We need the left-hand side latch for the drop-down tailgate of our off-road car, 30,000 a year. You slam the tailgate and the latch catches a round steel pin on the body. A handle pulls a rod inside the tailgate to let it go. It's all mechanical, no wiring. After a weak slam it must still hold the tailgate ajar, and when shut nothing may rattle.

The car side is fixed. The latch sits on a flat seat of 95 x 52 mm, held by two M6 bolts 63 mm apart, with two 5 mm pegs 52.5 mm apart and 13 mm above the bolt line. Give us at least 0.5 mm of adjustment each way. The skin has a 43 x 40.4 mm opening centred between the bolts. There's 32 mm free in front of the skin and 15 mm behind its outer face. The pin is 6 mm thick, stands square to the seat and ends 8 mm short of it. It comes in from above, midway between the bolts, and stops within 0.5 mm of the bolt line. It can arrive 2 mm off to either side. The rod is 3 mm thick and 300 mm long with a bent end. It pulls straight down, 16 mm left of the middle, and has 10 mm of travel.

Shut, the latch must not part under 9 kN in the opening direction; it may stay bent after that. The seal pushes back with 300 N, and against that the rod must release with 60 N or less. A 150 N yank on the rod mustn't bend anything, and a 30 g shock mustn't open it. Keep it under 250 g. It lives in rain, mud and salt from -40 to +80 °C, and water mustn't creep under it to the paint.

The designer's answer:

**What the pin asks for**

Two loads pull against each other: 9 kN that must not part the latch, and 60 N at the rod that must release it while the seal pushes with 300 N. A sliding bolt behind the pin is the simplest idea. At a friction of 0.2 it rubs on the pin and in its guide, 2 x 0.2 x 300 = 120 N. To hold the pin over its full width it must withdraw by 6 mm, so the rod's 10 mm gears this down only to 72 N, before any spring. It loses.

I take a forked claw that turns round the pin, and a pawl that blocks the claw. The pin pulls 10 mm from the claw's pivot, and the pawl holds the tooth at an arm of 18.7 mm. So 9 kN at the pin becomes 4.8 kN at the pawl, and the seal's 300 N only 161 N.

The pawl could lie in its own layer behind the claw. That adds up to 5.3 mm to a latch that stands 27.5 mm off the skin, with 32 mm free, and 4.8 kN stepping across 5.3 mm would tip claw and pawl on their studs with 25 Nm. So both lie in one plane, with the pawl hanging to the right of the slot.

The claw turns 40.5° from open to latched. A second tooth, 18° earlier, holds the pin about 3.4 mm further out: that is the ajar position. The teeth overlap the pawl by 2.8 mm. After the corner radii about 1.8 mm of flat is left on 5 mm of thickness, so 4.8 kN presses with about 540 MPa. Claw and pawl are therefore 42CrMo4 hardened to 45 HRC. Their locking faces lean about 2°, so load draws the pawl in.

**Keeping the frame from folding**

The claw's mid-plane is 12.65 mm in front of the mounting plate. If the studs stood in that plate alone, the pawl stud would see 4.8 kN x 12.65 mm = 61 Nm on its 7.5 mm tail, or about 1,470 MPa. No stud that is soft enough to rivet carries that. A 2.5 mm front plate joins the ends of the two pivot studs and two tie studs, and the four work as a frame. The ties also stop the claw: the upper one when it opens, the lower one at 47.5°.

The mounting plate is 3 mm 42CrMo4 at 38 HRC. I estimate 990 MPa in it at 9 kN. To stay below yield in plain S355 it would have to be about 5 mm thick, which adds about 45 g and takes the latch from 0.2 kg close to its limit.

The front plate also handles the slam. Its slot narrows from 13.5 mm to 6.4 mm and holds the latched pin within 0.4 mm of the middle. Its root stops the pin about 1.5 mm past the latched position, which lets the pawl drop surely. Housing and cover stand 0.6 mm back from the slot's flanks, except at the very top of the housing, so steel takes the blow. A hollow EPDM bumper under the pin is squeezed 0.7 mm when latched and keeps the pin against the hook.

**From a downward pull to a sideways push**

The rod pulls down, but the pawl must move sideways, so a bell crank sits behind the mounting plate. Hooking the rod straight to the pawl would also drag it along at every slam. The lever only pushes: its tab reaches through a window in the plate and meets the pawl's toe after 1.3 mm. The ends of the window stop the lever.

The eye is 23.5 mm from the pivot and turns 20°, so the rod moves 8.2 mm. If the pawl is jammed, a 150 N yank puts 168 N on the tab, 16 mm out of the lever's plane. That twists the 11 x 2.5 mm strip to about 140 MPa in shear, or 240 MPa equivalent. S355 takes it.

Three torsion springs of 301 stainless wire return claw, pawl and lever. The lever's spring gives 195 Nmm at rest, or 8.3 N at the eye. The rod weighs 17 g and pulls with 4.9 N at 30 g.

**Making 30,000 a year**

- Both plates are pierced and blanked from annealed coil, then hardened and tumbled. The mounting plate is electrocoated, the front plate gets zinc flake.
- Claw and pawl are blanked from strip, reamed, hardened, and ground on the locking faces only. Zinc flake avoids the embrittlement that electroplating risks in hard steel. Each has one thickness and rounded tooth roots.
- The studs are cold headed from 23MnB4 and zinc plated. They stay unhardened so that their ends rivet.
- The lever comes from a progressive die, with three bends of one thickness inside radius.
- Housing (PA6-GF30) and cover (PA6) are moulded, with draft along the pull. Gasket and bumper are pressed in EPDM.
- Bought: two M8 washers, a 2.9 x 13 tapping screw and the rod clip.

The 2 mm gasket grips the plate's edge, and the washers inside it keep it from being squeezed thinner than 1.6 mm. Three of the rear rivet heads lie near the edge of the skin's opening. They are 1.3 mm high, so they pass over the skin when the latch is adjusted.

**Order of assembly**

Rivet the four studs into the mounting plate. From behind, add the lever, its spring and the lever stud, and rivet that flush in front. Put the housing over the studs, then bumper, claw spring and pawl spring. A rail and a spur in the housing hold the wound legs until pawl and claw go in, greased. Lay on the front plate and rivet it. Fit cover and screw, pull on the gasket, push in the washers and snap in the rod clip.

**Against the list**

- Seat, 95 x 52 mm: met, 84 x 46 mm.
- Room: met, 27.5 of 32 mm in front to the screw head and 10.7 of 15 mm behind to the rod clip.
- Bolts, pegs and opening: met, with 0.75 mm of adjustment each way where 0.5 mm is asked.
- Pin position: met, 0.4 mm below the bolt line, with 0.5 mm allowed. The pin's end clears the housing's floor by 1.9 mm. Only a 6 mm pin fits.
- Pin 2 mm off: to be tested. On the right the steel slot has room for 3.7 mm. On the left the open hook's nose stands in the slot, and its rounded corner has to lead the pin in.
- Ajar position: met, the second tooth holds the pin 3.4 mm further out, and the pawl overlaps it by 2.8 mm.
- No rattle: to be tested.
- 9 kN without parting: to be tested. I estimate that the riveted frame gives at 11.4 kN. The root of the claw's mouth should take a local set from about 6.5 kN, which the brief allows.
- Release at 60 N: to be tested. I expect 35 to 48 N greased. Dry it would be about 95 N and miss, so the grease is part of the design. The pull must be measured again after mud and salt; if they wash the grease out, the locking faces need a dry-film lubricant too, which isn't specified yet.
- Rod travel, 10 mm: met, 8.2 mm. The eye sits 16 mm left of the middle, as asked.
- 150 N yank: met, 240 MPa against 355.
- 30 g shock: met by calculation. The lever with its rod is the weaker link, at about 40 g.
- 250 g: met, about 0.2 kg.
- -40 to +80 °C, mud and salt: to be tested.
- Water under the latch: to be tested. The gasket seals the plate to the skin, but the lever's window is open, so splash can pass through it into the tailgate. A drain in the housing lies below its sill. This stays open: I have to ask whether the tailgate itself drains, and if it doesn't, the window needs a seal round the tab.

Two more weak spots: the web under the lever's window is 2.3 mm, less than the plate's thickness, so the first blanks need a look for bulging. And only the gasket's grip holds the washers until the latch is bolted on.

design.py (build123d, millimetres) builds the pieces and their assembly, and ends with product, the parts list, where each made piece names the folder of its shop programs. Its other words: bodies: what moves as one, the first standing still; joins: how the copies of a body hold; joints: a tree, each at 0 in the pose drawn; holds_by: the pair that keeps a setting, or hand, or load; stops: copies that meet at the end of a range; followers: pushed along until they touch; springs: their two ends; order: each copy with the way it comes from, and how far; show: about six seconds of the product at work; stands: false if it is held, hung or bolted down; mounted: what a wall, door or bench holds; set: formed after fitting; part_of: the larger machine; yearly: how many are made in a year; spec: the ratings, loads, sizes and flows of such a product.

FILE: design.py
"""Tailgate latch: a rotary claw and its pawl between two plates, which four riveted studs join, and a release lever behind them. It stands open.
Pieces are built with x across, y up, and z out from the front face of the mounting plate."""
from math import acos, atan2, cos, degrees, radians, sin, sqrt, tan

from build123d import *


# Mounting plate and gasket
FLANGE_W, FLANGE_H, FLANGE_R = 84, 46, 14.5
MID = FLANGE_H / 2
LIP, LIP_GRIP = 1.2, 0.4
PLATE_T = 3
BOLT_PITCH, BOLT_HOLE = 63, 7.5  # M6 bolts, with room to adjust
PEG_PITCH, PEG_Y, PEG_HOLE, PEG_SEAL = 52.5, 36, 6.5, 5.5  # 5 mm pegs on the tailgate leave the same room
GASKET_T, GASKET_WINDOW = 2, (43, 40.4, 3)  # the tailgate is cut out to this window, for the lever and the claw stud's head
WASHER_BORE, WASHER_D, WASHER_T = 8.4, 16, 1.6  # ISO 7089 M8: the bolts clamp through these, and squeeze the gasket by a fifth

# Levels
FLOOR, DECK, WALL_TOP, FACE = 1.5, 9.8, 15.3, 21
LOCK_T, LEVER_T, FRONT_T, END_FLOAT, LEVER_FLOAT = 5, 2.5, 2.5, 0.3, 0.2  # claw and pawl, lever, front plate
LOCK_Z, SHOULDER = WALL_TOP - LOCK_T - END_FLOAT / 2, WALL_TOP - LOCK_T - END_FLOAT
LEVER_Z = -PLATE_T - LEVER_T - LEVER_FLOAT / 2

# Pivots and ties, and their studs from back to front; a head is (diameter, height), a step of the shank (diameter, level of its end)
CLAW_AT, SCREW_AT = Vector(-10, 20), Vector(-6, 5)
PAWL_AT, LEVER_AT = Vector(13.3, 38), Vector(7.5, 27)
STOP_AT, TIE_AT = Vector(-13.3, 38), Vector(-13.3, 7.5)  # the upper tie stops the claw when it opens, the lower one when it shuts
BORE, LEVER_BORE, PLAY, TIE_D = 6, 7, 0.15, 6  # the play in the bores comes off the stud
JOURNAL = BORE - PLAY, WALL_TOP
LOW_HEAD = WASHER_T - 0.3  # rear heads near the cut-out's edge pass over the tailgate's panel when the latch is adjusted
CLAW_STUD = dict(rear_head=(11, 2.2), rear=8, shank=[(11, FLOOR), (9, SHOULDER), JOURNAL], front=4.5, front_head=(5.8, 2.9))
PAWL_STUD = dict(rear_head=(10, LOW_HEAD), rear=7.5, shank=[(10, FLOOR), (7.5, SHOULDER), JOURNAL], front=4.5, front_head=(6.5, 1.6))
TIE_STUD = dict(rear_head=(9, LOW_HEAD), rear=6.5, shank=[(8.5, 7), (TIE_D, WALL_TOP)], front=4.5, front_head=(6.5, 1.6))
STUDS = (CLAW_AT, CLAW_STUD), (PAWL_AT, PAWL_STUD), (STOP_AT, TIE_STUD), (TIE_AT, TIE_STUD)
LEVER_STUD = (14.5, 1.5), (11, 6.8), (LEVER_BORE - PLAY, LEVER_T + LEVER_FLOAT)  # flange, the spring's barrel and journal, each (diameter, length)
LEVER_TAIL, LEVER_SINK = 5, 8  # it is riveted flush into a countersink, under the housing

# Travel, in degrees
LATCHED, TOOTH_PITCH, OVERTRAVEL = 40.5, 18, 7  # claw
LIFT, PULL = 11, 20  # pawl, lever

# Newtons: on the striker without parting the latch (the root of the claw's mouth may take a set), and a yank on the rod
HOLDING_LOAD, YANK = 9000, 150

# Claw, drawn latched; the hook's sizes hold when it stands open
STRIKER = 6  # the round bar on the car's body must be this size
MOUTH, MOUTH_LOW, MOUTH_ROOT = STRIKER + 0.4, -0.9, 6.5
HOOK_FACE, HOOK_NOSE, HOOK_HORN = 6.4, 23.6, (-4.6, 24.7)
CLAW_HUB, HOOK_BACK, LUG_R, LUG_ANGLE = 7.8, -182.5, 9.6, -130
TIP_R, ROOT_R, TOOTH_R, NOTCH_R = 20.3, 17.5, 0.5, 0.7
TIP_ANGLE, LAND_END, RAMP_FOOT, RIM_END = -4.3, -8.2, -16.2, -44
FLANK, FLANK_L, BACKLASH = -11.5, 2.6, 0.5  # the locking faces lean so that load draws the pawl in
NOTCH = 4.05, -0.1  # the relief between the teeth, along and across the secondary's face
HEEL_ANGLE, WAIST = 30, (7.3, -10.2)  # the heel meets the lower tie, the waist clears the screw boss

# Pawl, drawn upright, as it hangs when the rod is pulled
PAWL_HUB, TAIL_BACK, TOE, TOE_TOP, REACH = 4.7, 3.6, -0.2, 29.3, 34.5
NECK, NECK_ANGLE, PAWL_SEAT, SPRING_REACH = (-0.3, -6.5), 230, (-16, -28), 23.5

# Lever, drawn with its tab below the pivot and its eye to the left
LEVER_HUB, HUB_FLAT, LEVER_REST, BEND_R = 7, 6.5, -8, 2.5  # at the flat it is parted from the strip
TAB_REACH, TAB_W, TAB_TIP, TAB_TAPER, TAB_TOP = 22.2, 11, (-1.8, 1), (0, 9), 13.5
TAB_ROOM = 1.5  # the window reaches so far past the tab's face, which leaves its swinging corners 0.5
EYE_REACH, EYE_W, EYE_HOLE, ROD = 23.5, 10, 4.8, 3  # the rod pulls downward
JOGGLE, JOGGLE_AT, JOGGLE_ANGLE = 5.5, 10, 55  # it sets the eye back over the rivet heads

# Housing
BODY_W, BODY_H, WALL, RIB, FLOOR_R, DRAFT = 40.6, 45.7, 1.6, 1.4, 0.4, 1
LEAN = 0.5  # each side of the body is so much narrower at the closed end
THROAT_TOP, NOTCH_Y = 6.8, 42.7  # a half width, and a height
DOVETAIL, DOVETAIL_Y, NECK_X, NECK_Y, BUMPER_TOP, BUMPER_HOLE = 4.5, 12.5, 3.3, 16.5, 20.3, 2
BLOCK_Y, STEP_X, PAWL_WELL = 27.5, -14, 5.3
RAIL_END, SPUR_END, SPUR_TOP = -8.6, (10.5, 18), 8.5  # the wound springs rest on these ends until claw and pawl are in
SWEEP_R, SWEEP_ANGLE, SWEEP_ENDS = 25.5, 47, (11, 110)  # the right block stands clear of the hook
BOSS_D, PILOT, DRAIN, DRAIN_X = 6, 2.4, (4, 3), 6

# Cover and front plate
COVER_W, COVER_LOW, COVER_TOP, COVER_T, COVER_R, COVER_EDGE_R = 40, 0.1, 44.8, 1.5, 2.5, 0.8
SLOT_ROOT, SLOT_R, SLOT_SLOPE = 18.1, 3.2, 9  # the front plate's slot, which steers, centres and stops the striker
SLOT_RELIEF, COVER_ROOT, COVER_ROOT_R, COVER_MOUTH_R = 0.6, 17.7, 2.6, 4  # cover and housing stand back from its flanks
RECESS, RECESS_AT, RECESS_DEPTH = (23.2, 11.6, 1.5), (-1.7, 17.8), 0.4
SEAT_D, SEAT_Z, SCREW_HOLE, STUD_HOLE = 6.8, FACE - 0.5, 3.4, 6.8
FRONT_W, FRONT_LOW, FRONT_TOP, FRONT_MOUTH_R = 36.4, 2.3, 43.4, 2.5  # its sides place the cover, and keep the skirt off the claw

# Torsion springs: wire, mean radius, level, whole turns, hand, fixed tip, tip on the piece, top of that tip, preload in degrees
SPRING_BEND = 2
CLAW_SPRING = dict(wire=1.2, r=5.35, z=FLOOR + 0.7, turns=4, hand=-1, fixed=(-7.5, -7), moving=Vector(LUG_R - 1.1, -0.6).rotate(Axis.Z, LUG_ANGLE + LATCHED), top=LOCK_Z + 3, preload=32)
PAWL_SPRING = dict(wire=1.1, r=4.5, z=FLOOR + 0.65, turns=4, hand=1, fixed=(4.65, -12), moving=Vector(TAIL_BACK + 0.55, -SPRING_REACH).rotate(Axis.Z, -LIFT), top=LOCK_Z + 3, preload=60)  # holds the pawl in a 30 g shock
LEVER_SPRING = dict(wire=1.5, r=6.6, z=LEVER_Z - 5.9, turns=3, hand=1, fixed=(-7, 11), moving=Vector(TAB_W / 2 + 0.85, -11).rotate(Axis.Z, LEVER_REST), top=-PLATE_T - 0.4, preload=32, anchor=-0.5)  # and this the lever with 300 mm of rod
ANCHOR_HOLE = 4  # the lever spring's fixed tip is turned up into this hole of the mounting plate


def polar(r, angle):
    return Vector(r, 0).rotate(Axis.Z, angle)


def turned(x, y, angle):
    return Vector(x, y).rotate(Axis.Z, angle)


def arc_corner(r, start, end):
    """The corner that rounds to an arc about the origin."""
    return polar(r / cos(radians(end - start) / 2), (start + end) / 2)


def outline(*corners):
    """A face through corners (point, radius)."""
    points, radii = zip(*corners)
    with BuildSketch(mode=Mode.PRIVATE) as sketch:
        with BuildLine():
            FilletPolyline(*points, radius=radii, close=True)
        make_face()
    face = sketch.face()
    return face if face.normal_at().Z > 0 else -face


def both_sides(*corners):
    """Corners (x, y, radius) on the right, and back along their mirror image."""
    return [((x, y), r) for x, y, r in corners] + [((-x, y), r) for x, y, r in reversed(corners)]


def slot_edge(y, relief=0):
    """A point on the right flank of the striker's slot."""
    return (SLOT_R + relief) / cos(radians(SLOT_SLOPE)) + (y - SLOT_ROOT - SLOT_R) * tan(radians(SLOT_SLOPE)), y


def tab_window(depth):
    """The way of the lever's tab, from its outer face inward. In the mounting plate, its ends stop the lever."""
    half, near, far, pulled = TAB_W / 2, depth + 0.8 - TAB_REACH, -TAB_REACH - TAB_ROOM, LEVER_REST + PULL
    corners = turned(-half, near, LEVER_REST), turned(-half, far, LEVER_REST), Vector(0, far), turned(half, far, pulled), turned(half, near, pulled)
    return outline(*[(LEVER_AT + p, r) for p, r in zip(corners, (1, 1, 20, 1, 1))])


def row(pitch, y):
    return (-pitch / 2, y), (pitch / 2, y)


def make_mounting_plate():
    with BuildPart() as plate:
        with BuildSketch():
            with Locations((0, MID)):
                RectangleRounded(FLANGE_W - 2 * LIP, FLANGE_H - 2 * LIP, FLANGE_R - LIP)
            add(tab_window(LEVER_T + BEND_R), mode=Mode.SUBTRACT)
        extrude(amount=-PLATE_T)
        with Locations(*row(BOLT_PITCH, MID)):
            Hole(BOLT_HOLE / 2)
        with Locations(*row(PEG_PITCH, PEG_Y)):
            Hole(PEG_HOLE / 2)
        for at, stud in STUDS:
            with Locations(at):
                Hole(stud["rear"] / 2)
        with Locations(LEVER_AT):
            CounterSinkHole(LEVER_TAIL / 2, LEVER_SINK / 2, counter_sink_angle=90)
        tip = Vector(LEVER_SPRING["fixed"])
        with Locations(LEVER_AT + tip - tip.rotate(Axis.Z, 90).normalized() * (ANCHOR_HOLE - LEVER_SPRING["wire"]) / 2):
            Hole(ANCHOR_HOLE / 2)
    return plate.part


def make_gasket():
    """It keeps water from under the plate. The lever's window lies inside it and is not sealed: the housing has a drain."""
    with BuildPart() as gasket:
        with BuildSketch(), Locations((0, MID)):
            RectangleRounded(FLANGE_W, FLANGE_H, FLANGE_R)
        extrude(amount=-PLATE_T - GASKET_T)
        fillet(gasket.faces().sort_by(Axis.Z)[-1].edges(), 0.5)
        with BuildSketch(), Locations((0, MID)):
            rim = LIP + LIP_GRIP
            RectangleRounded(FLANGE_W - 2 * rim, FLANGE_H - 2 * rim, FLANGE_R - rim)
        extrude(amount=-PLATE_T, mode=Mode.SUBTRACT)
        with BuildSketch():
            with Locations((0, MID)):
                RectangleRounded(*GASKET_WINDOW)
            with Locations(*row(BOLT_PITCH, MID)):
                Circle(WASHER_D / 2 - LIP_GRIP)
            with Locations(*row(PEG_PITCH, PEG_Y)):
                Circle(PEG_SEAL / 2)
        extrude(amount=-PLATE_T - GASKET_T, mode=Mode.SUBTRACT)
    return gasket.part


def make_washer():
    with BuildPart() as washer:
        Cylinder(WASHER_D / 2, WASHER_T, align=(Align.CENTER, Align.CENTER, Align.MIN))
        Hole(WASHER_BORE / 2)
    return washer.part


def block_core():
    """The hollow in the housing's left block, open to the back."""
    outer, low, top = WALL + 0.2 - BODY_W / 2, BLOCK_Y + WALL, BODY_H - WALL
    with BuildPart(mode=Mode.PRIVATE) as core:
        with BuildSketch():
            add(outline(((outer, low), 1), ((-slot_edge(low, SLOT_RELIEF + WALL)[0], low), 1), ((-slot_edge(top, SLOT_RELIEF + RIB)[0], top), 1), ((outer, top), 1)))
        extrude(amount=DECK - WALL, taper=DRAFT)
        fillet(core.faces().sort_by(Axis.Z)[-1].edges(), 0.5)
    return core.part


def make_housing():
    top, low = BODY_H, WALL
    left, right = PAWL_AT.X - PAWL_WELL, PAWL_AT.X + PAWL_WELL
    with BuildPart() as housing:
        with BuildSketch():
            add(outline(*both_sides((BODY_W / 2 - LEAN, 0, 3), (BODY_W / 2, top, 1))))
        extrude(amount=WALL_TOP, taper=DRAFT)
        # the deck that the hook sweeps over, and the seat of the cover's deep skirt
        with BuildSketch(Plane.XY.offset(WALL_TOP)):
            sweep_out = [CLAW_AT + arc_corner(SWEEP_R, SWEEP_ANGLE, end) for end in SWEEP_ENDS]
            Polygon((-BODY_W, -5), (STEP_X + 0.3, -5), (STEP_X + 0.3, low + 1), (PAWL_AT.X, low + 1), *sweep_out, (-BODY_W, top + 5), align=None)
        extrude(amount=DECK - WALL_TOP, taper=DRAFT, mode=Mode.SUBTRACT)
        # the room for springs, pawl and tab
        with BuildSketch(Plane.XY.offset(WALL_TOP)):
            add(outline(
                ((LEAN - right, low), 1.5), ((right - LEAN / 2, low), 1.5), ((right, DOVETAIL_Y), 20),
                ((right, PAWL_AT.Y + PAWL_WELL), 5), ((left, PAWL_AT.Y + PAWL_WELL), 5), ((left, PAWL_AT.Y), 2),  # round the pawl stud
                (slot_edge(NECK_Y + 2, SLOT_RELIEF + RIB), 5), *both_sides((DOVETAIL + WALL, DOVETAIL_Y - RIB, 1)),  # round the throat
                ((-NECK_X - RIB, NECK_Y), 0.6), ((0, NECK_Y), 0.6), ((0, BLOCK_Y), 0.6), ((LEAN / 2 - right, BLOCK_Y), 1.5),  # round the claw spring
            ))
        extrude(amount=FLOOR - WALL_TOP, taper=DRAFT / 2, mode=Mode.SUBTRACT)
        fillet(housing.edges().filter_by_position(Axis.Z, FLOOR - 0.01, FLOOR + 0.01), FLOOR_R)
        # the throat stands back from the steel slot, and ends in the bumper's dovetail
        with BuildSketch(Plane.XY.offset(WALL_TOP)):
            add(outline(*both_sides((DOVETAIL, DOVETAIL_Y, 0.8), (NECK_X, NECK_Y, 2), (*slot_edge(BUMPER_TOP, SLOT_RELIEF), 5), (THROAT_TOP, PAWL_AT.Y + 2, 5), (THROAT_TOP, top + 5, 1))))
        extrude(amount=FLOOR - WALL_TOP, taper=DRAFT / 2, mode=Mode.SUBTRACT)
        with BuildSketch(Plane.XY.offset(FLOOR)), Locations((0, NOTCH_Y)):
            RectangleRounded(2 * THROAT_TOP - 1.6, 8, 0.5, align=(Align.CENTER, Align.MIN))
        extrude(amount=-FLOOR, taper=DRAFT, mode=Mode.SUBTRACT)
        # a rail lies behind claw and pawl over all their way; its end and a spur hold the wound springs
        for start, end, y, level in (RAIL_END, right + 0.5, DOVETAIL_Y - RIB, DECK), (NECK_X + 1, *SPUR_END, SPUR_TOP):
            with BuildSketch(Plane.XY.offset(FLOOR)), Locations((start, y)):
                RectangleRounded(end - start, RIB, 0.5, align=Align.MIN)
            extrude(amount=level - FLOOR, taper=DRAFT / 2)
        add(block_core(), mode=Mode.SUBTRACT)
        # the screw boss
        with BuildSketch(Plane.XY.offset(FLOOR)), Locations(SCREW_AT):
            Circle(BOSS_D / 2)
            Rectangle(BOSS_D, SCREW_AT.Y - low + 0.8, align=(Align.CENTER, Align.MAX))
        extrude(amount=WALL_TOP - FLOOR, taper=DRAFT / 2)
        # water leaves by a drain, below the sill of the tab's window
        with BuildSketch(Plane.XY.offset(WALL_TOP)), Locations((DRAIN_X, 0)):
            Rectangle(DRAIN[0], 3 * low)
        extrude(amount=-DRAIN[1], taper=DRAFT, mode=Mode.SUBTRACT)
        # the window and the stud holes; the two pivots place the housing
        with BuildSketch():
            add(tab_window(LEVER_T))
            offset(amount=0.3)
            for at, stud in STUDS:
                with Locations(at):
                    Circle(stud["shank"][0][0] / 2 + (0.3 if stud is TIE_STUD else 0.1))
        extrude(amount=FLOOR + FLOOR_R, mode=Mode.SUBTRACT)
        with BuildSketch(Plane.XY.offset(DECK)), Locations(STOP_AT):
            Circle(TIE_D / 2 + 0.3)
        extrude(amount=-WALL, mode=Mode.SUBTRACT)
        with BuildSketch(Plane.XY.offset(WALL_TOP)), Locations(SCREW_AT):
            Circle(PILOT / 2)
        extrude(amount=-WALL_TOP, taper=DRAFT / 2, mode=Mode.SUBTRACT)
    return housing.part


def on_flank(inward, above=0):
    """A point on the primary tooth's locking face, measured from its tip."""
    return polar(TIP_R, TIP_ANGLE) + turned(-inward, above, FLANK)


def make_claw(stock=0):
    """With stock on the locking faces, it is the blank."""
    tooth = [(on_flank(0, stock), TOOTH_R + stock), (polar(TIP_R, LAND_END), TOOTH_R)]
    second = [(point.rotate(Axis.Z, -TOOTH_PITCH), r) for point, r in ((on_flank(*NOTCH), NOTCH_R), (on_flank(FLANK_L), TOOTH_R), *tooth, (polar(ROOT_R, RAMP_FOOT), NOTCH_R))]
    root = on_flank((on_flank(0).Y - MOUTH_LOW) / sin(radians(FLANK)))
    roof, mouth_r = MOUTH_LOW + MOUTH, MOUTH / 2 - 0.05
    lip = (HOOK_FACE + turned(roof, 0, LATCHED).Y) / cos(radians(LATCHED))
    tie = (TIE_AT - CLAW_AT).rotate(Axis.Z, OVERTRAVEL)
    heel = [(tie + turned(TIE_D / 2, y, HEEL_ANGLE), r) for y, r in ((-1, 0.6), (1.9, 2))]
    stop, stop_r = STOP_AT - CLAW_AT, TIE_D / 2
    bay = [((stop + p).rotate(Axis.Z, -LATCHED), r) for p, r in (((-4, -4.7), 1), ((stop_r, -3.4), stop_r), ((stop_r, 3.7), stop_r), ((-1.6, 3.5), 0.8))]
    with BuildPart() as claw:
        with BuildSketch():
            add(outline(
                ((MOUTH_ROOT, MOUTH_LOW), mouth_r), (root, TOOTH_R), *tooth, *second, (polar(ROOT_R, RIM_END), TOOTH_R),  # leading arm, primary and secondary tooth
                (WAIST, 3.5), *heel, (arc_corner(LUG_R, -95, LUG_ANGLE + 5), LUG_R), (polar(LUG_R, LUG_ANGLE), TOOTH_R), (polar(CLAW_HUB, LUG_ANGLE), TOOTH_R),  # heel, and the spring's lug
                (arc_corner(CLAW_HUB, LUG_ANGLE - 6, HOOK_BACK - LATCHED), CLAW_HUB), *bay,  # open, this bay rests on the upper tie
                (turned(*HOOK_HORN, -LATCHED), 1.2), (turned(HOOK_FACE, HOOK_NOSE, -LATCHED), 2), ((lip, roof), 0.8), ((MOUTH_ROOT, roof), mouth_r),  # hook
            ))
            Circle(BORE / 2, mode=Mode.SUBTRACT)
        extrude(amount=LOCK_T)
    return claw.part


def on_claw(point):
    """Where a point of the latched claw lies on the pawl."""
    return (CLAW_AT - PAWL_AT + point).rotate(Axis.Z, LIFT)


def pawl_face(stock=0):
    """Tip and root of the pawl's locking face."""
    return [on_claw(point.rotate(Axis.Z, BACKLASH)) for point in (on_flank(TIP_R - ROOT_R, -stock), on_flank(-0.9))]


def make_pawl(stock=0):
    """With stock on the locking face, it is the blank."""
    tip, root = pawl_face(stock)
    with BuildPart() as pawl:
        with BuildSketch():
            add(outline(
                (tip, TOOTH_R), (root, NOTCH_R),  # locking face, relieved at its root
                (on_claw(arc_corner(TIP_R, *PAWL_SEAT)), TIP_R), ((TOE, -TOE_TOP), 2),  # latched, the tail rests on the secondary tooth
                ((TOE, -REACH), 1),  # the toe that the lever pushes
                ((TAIL_BACK, -REACH), 1.5), ((TAIL_BACK, 1 - SPRING_REACH), 3), ((PAWL_HUB, 4.5 - SPRING_REACH), 3),  # room for the spring's tip
                ((PAWL_HUB, 0), 0), (polar(PAWL_HUB, NECK_ANGLE), 0), (NECK, 2),
                (on_claw(polar(TIP_R, LAND_END + TOOTH_PITCH - 0.1)), 2), (on_claw(polar(ROOT_R, RAMP_FOOT + TOOTH_PITCH - 0.1)), TOOTH_R),  # the ramp that the teeth lift it by
            ))
            Circle(PAWL_HUB)
            Circle(BORE / 2, mode=Mode.SUBTRACT)
        extrude(amount=LOCK_T)
    return pawl.part


def make_release_lever():
    mid, bend = LEVER_T / 2, BEND_R + LEVER_T / 2
    tab_y, half = mid - TAB_REACH, TAB_W / 2
    with BuildPart() as lever:
        with BuildSketch() as hub:
            add(outline(((half, tab_y + bend), 0), ((half, 0), 0), ((0, EYE_W / 2), 0), ((-LEVER_HUB - 1, EYE_W / 2), 0), ((-LEVER_HUB - 1, -EYE_W / 2), 0), ((-half, -EYE_W / 2), 2), ((-half, tab_y + bend), 0)))
            Circle(LEVER_HUB)
            fillet([v for v in hub.vertices() if abs(Vector(v).length - LEVER_HUB) < 0.01 and v.X * v.Y < -1], 3)
            split(bisect_by=Plane.XZ.offset(-HUB_FLAT))
        extrude(amount=LEVER_T)
        # the tab goes forward through the mounting plate, and narrows to the tip that pushes the pawl
        with BuildSketch(Plane.YZ):
            with BuildLine():
                FilletPolyline((tab_y + bend + 1, mid), (tab_y, mid), (tab_y, TAB_TOP - LEVER_Z), radius=bend)
            trace(line_width=LEVER_T)
        extrude(amount=half, both=True)
        with BuildSketch(Plane.XZ):
            start, end = (z - LEVER_Z for z in TAB_TAPER)
            for side, tip in zip((-half, half), TAB_TIP):
                add(outline(((side, start), 0), ((tip, end), 3), ((tip, 2 * end), 0), ((side, 2 * end), 0)))
        extrude(amount=TAB_REACH, mode=Mode.SUBTRACT)
        # the arm with the rod's eye
        with BuildSketch(Plane.XZ):
            with BuildLine():
                FilletPolyline((0, mid), (-JOGGLE_AT, mid), (-JOGGLE_AT - JOGGLE / tan(radians(JOGGLE_ANGLE)), mid - JOGGLE), (-EYE_REACH, mid - JOGGLE), radius=bend)
            trace(line_width=LEVER_T)
        extrude(amount=EYE_W / 2, both=True)
        with Locations((-EYE_REACH, 0, mid - JOGGLE)):
            Cylinder(EYE_W / 2, LEVER_T)
            Hole(EYE_HOLE / 2)
        Hole(LEVER_BORE / 2)
    return lever.part


def lengths(shank):
    starts = [0] + [end for _, end in shank]
    return [(d, end - start) for (d, end), start in zip(shank, starts)]


def make_stud(rear_head, rear, shank, front, front_head):
    """A shouldered stud with both ends riveted."""
    steps = [rear_head, (rear, PLATE_T), *lengths(shank), (front, FRONT_T), front_head]
    z = -PLATE_T - rear_head[1]
    with BuildPart() as stud:
        for d, length in steps:
            with Locations((0, 0, z)):
                Cylinder(d / 2, length, align=(Align.CENTER, Align.CENTER, Align.MIN))
            z += length
        ends = stud.edges().filter_by(GeomType.CIRCLE).sort_by(Axis.Z)
        fillet([ends[0], ends[-1]], 0.4)
    return stud.part


def make_claw_stud():
    return make_stud(**CLAW_STUD)


def make_pawl_stud():
    return make_stud(**PAWL_STUD)


def make_tie_stud():
    return make_stud(**TIE_STUD)

def make_lever_stud():
    """A shoulder rivet, put in from behind."""
    z, sink = -PLATE_T - sum(length for _, length in LEVER_STUD), (LEVER_SINK - LEVER_TAIL) / 2
    with BuildPart() as stud:
        for d, length in *LEVER_STUD, (LEVER_TAIL, PLATE_T):
            with Locations((0, 0, z)):
                Cylinder(d / 2, length, align=(Align.CENTER, Align.CENTER, Align.MIN))
            z += length
        Cone(LEVER_TAIL / 2, LEVER_SINK / 2, sink, align=(Align.CENTER, Align.CENTER, Align.MAX))
    return stud.part


def make_front_plate():
    side, notch = FRONT_W / 2, SCREW_HOLE / 2
    with BuildPart() as plate:
        with BuildSketch():
            add(outline(((side - LEAN, FRONT_LOW), 2), ((side, FRONT_TOP), 2), *both_sides((*slot_edge(FRONT_TOP), FRONT_MOUTH_R), (*slot_edge(SLOT_ROOT), SLOT_R - 0.05)),
                        ((-side, FRONT_TOP), 2), ((LEAN - side, FRONT_LOW), 2), ((SCREW_AT.X - notch, FRONT_LOW), 1.3), (SCREW_AT + (-notch, notch), notch - 0.05),
                        (SCREW_AT + (notch, notch), notch - 0.05), ((SCREW_AT.X + notch, FRONT_LOW), 1.3)))
        extrude(amount=FRONT_T)
        for at, stud in STUDS:
            with Locations(at):
                Hole(stud["front"] / 2)
    return plate.part


def cover_form(inset):
    """The cover's outside, or with an inset the room in it; both run on past its open top."""
    with BuildPart(mode=Mode.PRIVATE) as form:
        with BuildSketch(Plane.XY.offset(DECK)):
            side, r = COVER_W / 2 - inset, COVER_R + 0.4 - inset
            add(outline(*both_sides((side - LEAN, COVER_LOW + inset, r), (side + LEAN, 2 * COVER_TOP, r))))
        extrude(amount=FACE - DECK - inset, taper=DRAFT)
        fillet(form.faces().sort_by(Axis.Z)[-1].edges(), COVER_R - inset)
    return form.part


def cover_step():
    """What the housing's high walls take from the skirt."""
    with BuildPart(mode=Mode.PRIVATE) as step:
        with BuildSketch(Plane.XY.offset(DECK)), Locations((STEP_X, -COVER_W)):
            Rectangle(2 * COVER_W, 4 * COVER_W, align=Align.MIN)
        extrude(amount=WALL_TOP - DECK, taper=DRAFT)
    return step.part


def make_cover():
    side = COVER_W / 2 + 0.3
    slot = both_sides((*slot_edge(COVER_TOP, SLOT_RELIEF), COVER_MOUTH_R), (*slot_edge(COVER_ROOT, SLOT_RELIEF), COVER_ROOT_R))
    with BuildPart() as cover:
        with BuildSketch(Plane.XY.offset(DECK)):
            add(outline(((side, -5), 1), ((side, COVER_TOP), 2), *slot, ((-side, COVER_TOP), 2), ((-side, -5), 1)))
        extrude(amount=FACE - DECK, taper=DRAFT / 2)
        fillet(cover.faces().sort_by(Axis.Z)[-1].edges(), COVER_EDGE_R)
        add(cover_form(0), mode=Mode.INTERSECT)
        add([cover_form(COVER_T), cover_step()], mode=Mode.SUBTRACT)
        # a pad under the screw bears on the front plate
        with BuildSketch(Plane.XY.offset(WALL_TOP + FRONT_T)), Locations(SCREW_AT):
            Circle(BOSS_D / 2)
            Rectangle(BOSS_D, SCREW_AT.Y - COVER_LOW - COVER_T + 0.2, align=(Align.CENTER, Align.MAX))
        extrude(amount=FACE - COVER_T - WALL_TOP - FRONT_T + 0.1)
        with BuildSketch(Plane.XY.offset(FACE)), Locations(RECESS_AT):
            RectangleRounded(*RECESS)
        extrude(amount=-RECESS_DEPTH, mode=Mode.SUBTRACT)
        with Locations(CLAW_AT):
            Hole(STUD_HOLE / 2)
        with Locations(SCREW_AT + (0, 0, FACE)):
            CounterBoreHole(SCREW_HOLE / 2, SEAT_D / 2, FACE - SEAT_Z)
    return cover.part


def make_bumper():
    """Its hole shuts before the striker reaches the root of the steel slot."""
    grip = 0.3
    with BuildPart() as bumper:
        with BuildSketch():
            add(outline(*both_sides((DOVETAIL + grip, DOVETAIL_Y + 0.1, 0.8), (NECK_X + grip, NECK_Y + 0.1, 2), (NECK_X - grip, BUMPER_TOP, 2))))
            with Locations((0, NECK_Y)):
                SlotOverall(1.6 * BUMPER_HOLE, BUMPER_HOLE, mode=Mode.SUBTRACT)
        extrude(amount=DECK - FLOOR - 0.5)
    return bumper.part


def winding(wire, r, turns, hand, fixed, moving, **_):
    """A torsion spring's start angle, degrees of coil, pitch and leg lengths."""
    fixed, moving = Vector(fixed), Vector(moving)
    start, end = (degrees(atan2(p.Y, p.X) + way * acos(r / p.length)) for p, way in ((fixed, hand), (moving, -hand)))
    return start, 360 * turns + (hand * (end - start)) % 360, wire + 0.05, sqrt(fixed.length**2 - r**2), sqrt(moving.length**2 - r**2)


def make_spring(spring):
    start, angle, pitch, _, _ = winding(**spring)
    first = Vector(*spring["fixed"], spring["z"])
    with BuildPart() as coil:
        with BuildLine() as path:
            helix = Helix(pitch, pitch * angle / 360, spring["r"], lefthand=spring["hand"] < 0, mode=Mode.PRIVATE).moved(Location((0, 0, first.Z), start))
            add(helix)
            leg = FilletPolyline((*spring["fixed"], spring["anchor"]), first, helix @ 0, radius=SPRING_BEND) if "anchor" in spring else Line(first, helix @ 0)
            knee = spring["moving"] + (0, 0, (helix @ 1).Z)
            FilletPolyline(helix @ 1, knee, spring["moving"] + (0, 0, spring["top"]), radius=SPRING_BEND)
        with BuildSketch(Plane(leg @ 0, z_dir=leg % 0)):
            Circle(spring["wire"] / 2)
        sweep(path=path.wire())
    return coil.part


def make_claw_spring():
    return make_spring(CLAW_SPRING)


def make_pawl_spring():
    return make_spring(PAWL_SPRING)


def make_lever_spring():
    return make_spring(LEVER_SPRING)


def make_cover_screw():
    """Pan head tapping screw, ISO 7049 ST2.9 x 13, cross recess."""
    with BuildPart() as screw:
        with BuildSketch(Plane.XZ):
            with BuildLine():
                Polyline((0, 2.4), (0, -13), (0.3, -13), (1.45, -10.7), (1.45, 0), (2.75, 0), (2.75, 1.2))
                RadiusArc((2.75, 1.2), (0, 2.4), -3.8)
            make_face()
        revolve(axis=Axis.Z)
        for angle in 0, 90:
            with BuildSketch(Plane.XZ.rotated((0, 0, angle))):
                Polygon((-0.4, 0.6), (0.4, 0.6), (1.7, 2.4), (-1.7, 2.4), align=None)
            extrude(amount=0.35, both=True, mode=Mode.SUBTRACT)
    return screw.part


def make_rod_clip():
    """A slit bush for the rod's bent end, with a jaw that snaps over the rod."""
    shank, grip, arm, rod_z = EYE_HOLE / 2 - 0.05, LEVER_T + 0.05, 11, 1.2 + ROD / 2
    with BuildPart() as clip:
        with BuildSketch(Plane.XZ):
            Polygon((0, 0), (0, -grip - 2), (shank - 0.3, -grip - 2), (shank + 0.4, -grip), (shank, -grip), (shank, 0), align=None)
        revolve(axis=Axis.Z)
        Box(1.2, 2 * EYE_HOLE, 3 * grip, align=(Align.CENTER, Align.CENTER, Align.MAX), mode=Mode.SUBTRACT)
        with BuildSketch():
            Circle(3.4)
            Rectangle(arm, ROD + 2, align=(Align.MIN, Align.CENTER))
        extrude(amount=1.2)
        with BuildSketch(Plane.YZ.offset(arm)):
            Rectangle(ROD + 2, rod_z + ROD / 2, align=(Align.CENTER, Align.MIN))
            with Locations((0, rod_z + 0.1)):
                Circle(ROD / 2, mode=Mode.SUBTRACT)
                Rectangle(ROD - 0.6, ROD, align=(Align.CENTER, Align.MIN), mode=Mode.SUBTRACT)
        extrude(amount=-4)
        Hole(ROD / 2)
    return clip.part


UPRIGHT = Rot(90, 0, 0)
ON_CLAW_STUD, ON_PAWL_STUD, ON_LEVER_STUD = (UPRIGHT * Pos(at) for at in (CLAW_AT, PAWL_AT, LEVER_AT))
LEVER_PLACE = ON_LEVER_STUD * Pos(0, 0, LEVER_Z) * Rot(0, 0, LEVER_REST)
CLIP_PLACE = LEVER_PLACE * Pos(-EYE_REACH, 0, -JOGGLE) * Rot(0, 0, -90 - LEVER_REST) * Rot(180, 0, 0)

if __name__ == "__main__":
    tie, washer = make_tie_stud(), make_washer()
    assembly = Compound(children=[
        UPRIGHT * make_mounting_plate(),  # Mounting plate-1
        UPRIGHT * make_gasket(),  # Gasket-1
        *[UPRIGHT * Pos(x, y, -PLATE_T - WASHER_T) * washer for x, y in row(BOLT_PITCH, MID)],  # Washer
        UPRIGHT * make_housing(),  # Housing-1
        ON_CLAW_STUD * make_claw_stud(),  # Claw stud-1
        ON_PAWL_STUD * make_pawl_stud(),  # Pawl stud-1
        *[UPRIGHT * Pos(at) * tie for at in (STOP_AT, TIE_AT)],  # Tie stud
        UPRIGHT * Pos(0, 0, FLOOR) * make_bumper(),  # Bumper-1
        ON_CLAW_STUD * make_claw_spring(),  # Claw spring-1
        ON_LEVER_STUD * make_lever_spring(),  # Lever spring-1
        ON_LEVER_STUD * make_lever_stud(),  # Lever stud-1
        ON_PAWL_STUD * make_pawl_spring(),  # Pawl spring-1
        LEVER_PLACE * make_release_lever(),  # Release lever-1
        ON_PAWL_STUD * Pos(0, 0, LOCK_Z) * Rot(0, 0, -LIFT) * make_pawl(),  # Pawl-1
        ON_CLAW_STUD * Pos(0, 0, LOCK_Z) * Rot(0, 0, LATCHED) * make_claw(),  # Claw-1
        UPRIGHT * Pos(0, 0, WALL_TOP) * make_front_plate(),  # Front plate-1
        UPRIGHT * make_cover(),  # Cover-1
        UPRIGHT * Pos(SCREW_AT + (0, 0, SEAT_Z)) * make_cover_screw(),  # Cover screw-1
        CLIP_PLACE * make_rod_clip(),  # Rod clip-1
    ])


def spot(place, x=0, y=0, z=0):
    return list((place * Pos(x, y, z)).position)


def hooked(copy, body, place, spring):
    return {"copy": copy, "from": ["frame", spot(place, *spring["fixed"], spring.get("anchor", spring["z"]))], "to": [body, spot(place, spring["moving"].X, spring["moving"].Y, spring["top"])]}


def from_front(*copies):
    return {"put": list(copies), "from": [0, -1, 0], "travel": 40}


def from_behind(*copies):
    return {"put": list(copies), "from": [0, 1, 0], "travel": 25}


def pulled(copy, place, force):
    return {"on": copy, "newtons": round(force.length), "way": spot(UPRIGHT, *force.normalized()), "at": spot(place, z=LOCK_Z + LOCK_T / 2)}


# Latched, the tooth pushes the pawl straight at its pivot, and the claw's stud takes the rest of the striker's pull
TOOTH_ARM = on_flank((TIP_R - ROOT_R) / 2)
LOCK_LINE = PAWL_AT - CLAW_AT - TOOTH_ARM
PAWL_LOAD = LOCK_LINE * HOLDING_LOAD * -CLAW_AT.X / TOOTH_ARM.cross(LOCK_LINE).Z
RIVETED = "Claw stud-1", "Pawl stud-1", "Tie stud-1", "Tie stud-2"

product = {
    "name": "Tailgate latch",
    "yearly": 30000,
    "part_of": "car tailgate",
    "stands": False,
    "mounted": ["Mounting plate-1"],
    "pieces": {
        "Mounting plate": {"folder": "mounting_plate", "material": "alloy steel 42CrMo4", "finish": "#302a28 paint"},
        "Gasket": {"folder": "gasket", "material": "rubber EPDM", "finish": "black rubber"},
        "Washer": {"bought": "ISO7089 M8", "finish": "zinc steel"},
        "Housing": {"folder": "housing", "material": "PA6-GF30", "finish": "#262626 plastic"},
        "Claw stud": {"folder": "claw_stud", "material": "bolt steel 23MnB4", "finish": "zinc steel", "set": True},
        "Pawl stud": {"folder": "pawl_stud", "material": "bolt steel 23MnB4", "finish": "zinc steel", "set": True},
        "Tie stud": {"folder": "tie_stud", "material": "bolt steel 23MnB4", "finish": "zinc steel", "set": True},
        "Lever stud": {"folder": "lever_stud", "material": "bolt steel 23MnB4", "finish": "zinc steel", "set": True},
        "Bumper": {"folder": "bumper", "material": "rubber EPDM", "finish": "black rubber"},
        "Claw spring": {"folder": "claw_spring", "material": "stainless spring steel 301", "finish": "stainless steel"},
        "Lever spring": {"folder": "lever_spring", "material": "stainless spring steel 301", "finish": "stainless steel"},
        "Pawl spring": {"folder": "pawl_spring", "material": "stainless spring steel 301", "finish": "stainless steel"},
        "Release lever": {"folder": "release_lever", "material": "structural steel S355", "finish": "zinc steel"},
        "Pawl": {"folder": "pawl", "material": "alloy steel 42CrMo4", "finish": "#45352c zinc steel"},
        "Claw": {"folder": "claw", "material": "alloy steel 42CrMo4", "finish": "#45352c zinc steel"},
        "Front plate": {"folder": "front_plate", "material": "alloy steel 42CrMo4", "finish": "#38322a zinc steel"},
        "Cover": {"folder": "cover", "material": "PA6", "finish": "#252628 plastic"},
        "Cover screw": {"bought": "TAPPING 2.9x13", "finish": "zinc steel"},
        "Rod clip": {"bought": "rod end clip for a 3 mm rod", "material": "acetal (POM)", "finish": "white plastic", "grams": 0.3},
    },
    "bodies": {"frame": ["Mounting plate-1"], "claw": ["Claw-1"], "pawl": ["Pawl-1"], "lever": ["Release lever-1", "Rod clip-1"]},
    "joins": [
        *[[stud, plate, "stake"] for stud in RIVETED for plate in ("Mounting plate-1", "Front plate-1")],
        ["Lever stud-1", "Mounting plate-1", "stake"],
        # the gasket is stretched over plate and washers, and is clamped once the latch is bolted on
        *[["Gasket-1", copy, "press"] for copy in ("Mounting plate-1", "Washer-1", "Washer-2")],
        ["Bumper-1", "Housing-1", "press"], ["Rod clip-1", "Release lever-1", "snap"],
    ],
    "joints": [
        {"name": "claw", "type": "hinge", "on": "frame", "moves": "claw", "at": spot(ON_CLAW_STUD), "axis": [0, 1, 0], "range": [0, LATCHED + OVERTRAVEL], "holds_by": ["Pawl-1", "Claw-1"]},
        {"name": "pawl", "type": "hinge", "on": "frame", "moves": "pawl", "at": spot(ON_PAWL_STUD), "axis": [0, -1, 0], "range": [0, LIFT]},
        {"name": "release", "type": "hinge", "on": "frame", "moves": "lever", "at": spot(ON_LEVER_STUD), "axis": [0, -1, 0], "range": [0, PULL]},
    ],
    "followers": [{"joint": "pawl", "between": ["Pawl-1", "Claw-1", "Release lever-1"], "toward": -1}],
    "stops": [
        {"joint": "claw", "at": 0, "between": ["Claw-1", "Tie stud-1"]},
        # a degree before this, the car's striker lands in the root of the front plate's slot, which takes the slam
        {"joint": "claw", "at": LATCHED + OVERTRAVEL, "between": ["Claw-1", "Tie stud-2"]},
        {"joint": "release", "at": 0, "between": ["Release lever-1", "Mounting plate-1"]},
        {"joint": "release", "at": PULL, "between": ["Release lever-1", "Mounting plate-1"]},
    ],
    "springs": [
        hooked("Claw spring-1", "claw", ON_CLAW_STUD, CLAW_SPRING),
        hooked("Pawl spring-1", "pawl", ON_PAWL_STUD, PAWL_SPRING),
        hooked("Lever spring-1", "lever", ON_LEVER_STUD, LEVER_SPRING),
    ],
    # journals, teeth, springs and the faces of claw, pawl and lever get lithium grease as they go in
    "order": [
        {"put": ["Mounting plate-1"]},
        from_front(*RIVETED),
        *map(from_behind, ("Release lever-1", "Lever spring-1", "Lever stud-1")),
        *map(from_front, ("Housing-1", "Bumper-1", "Claw spring-1", "Pawl spring-1", "Pawl-1", "Claw-1", "Front plate-1", "Cover-1", "Cover screw-1")),
        from_behind("Gasket-1"),
        from_behind("Washer-1", "Washer-2"),
        {"put": ["Rod clip-1"], "from": list(CLIP_PLACE.z_axis.direction), "travel": 8},
    ],
    "show": [
        {"move": {"claw": LATCHED - TOOTH_PITCH + 1}, "seconds": 1.2},
        {"move": {"claw": LATCHED + OVERTRAVEL}, "seconds": 1.2},
        {"move": {"claw": LATCHED}, "seconds": 0.7},
        {"move": {"release": PULL}, "seconds": 1.2},
        {"move": {"claw": 0}, "seconds": 0.8},
        {"move": {"release": 0}, "seconds": 1},
    ],
    "spec": {
        "mates": [["Mounting plate-1", f"holes {BOLT_PITCH}"], ["Claw-1", f"striker bar {STRIKER} mm"]],
        "work": [{"drive": "release", "by": "finger", "out": "pawl", "travel": LIFT}],  # the fingers pull the tailgate's handle, and its rod the lever
        "loads": [
            pulled("Claw stud-1", ON_CLAW_STUD, Vector(0, HOLDING_LOAD) - PAWL_LOAD),
            pulled("Pawl stud-1", ON_PAWL_STUD, PAWL_LOAD),
            {"joint": "release", "newtons": YANK},
        ],
    },
}
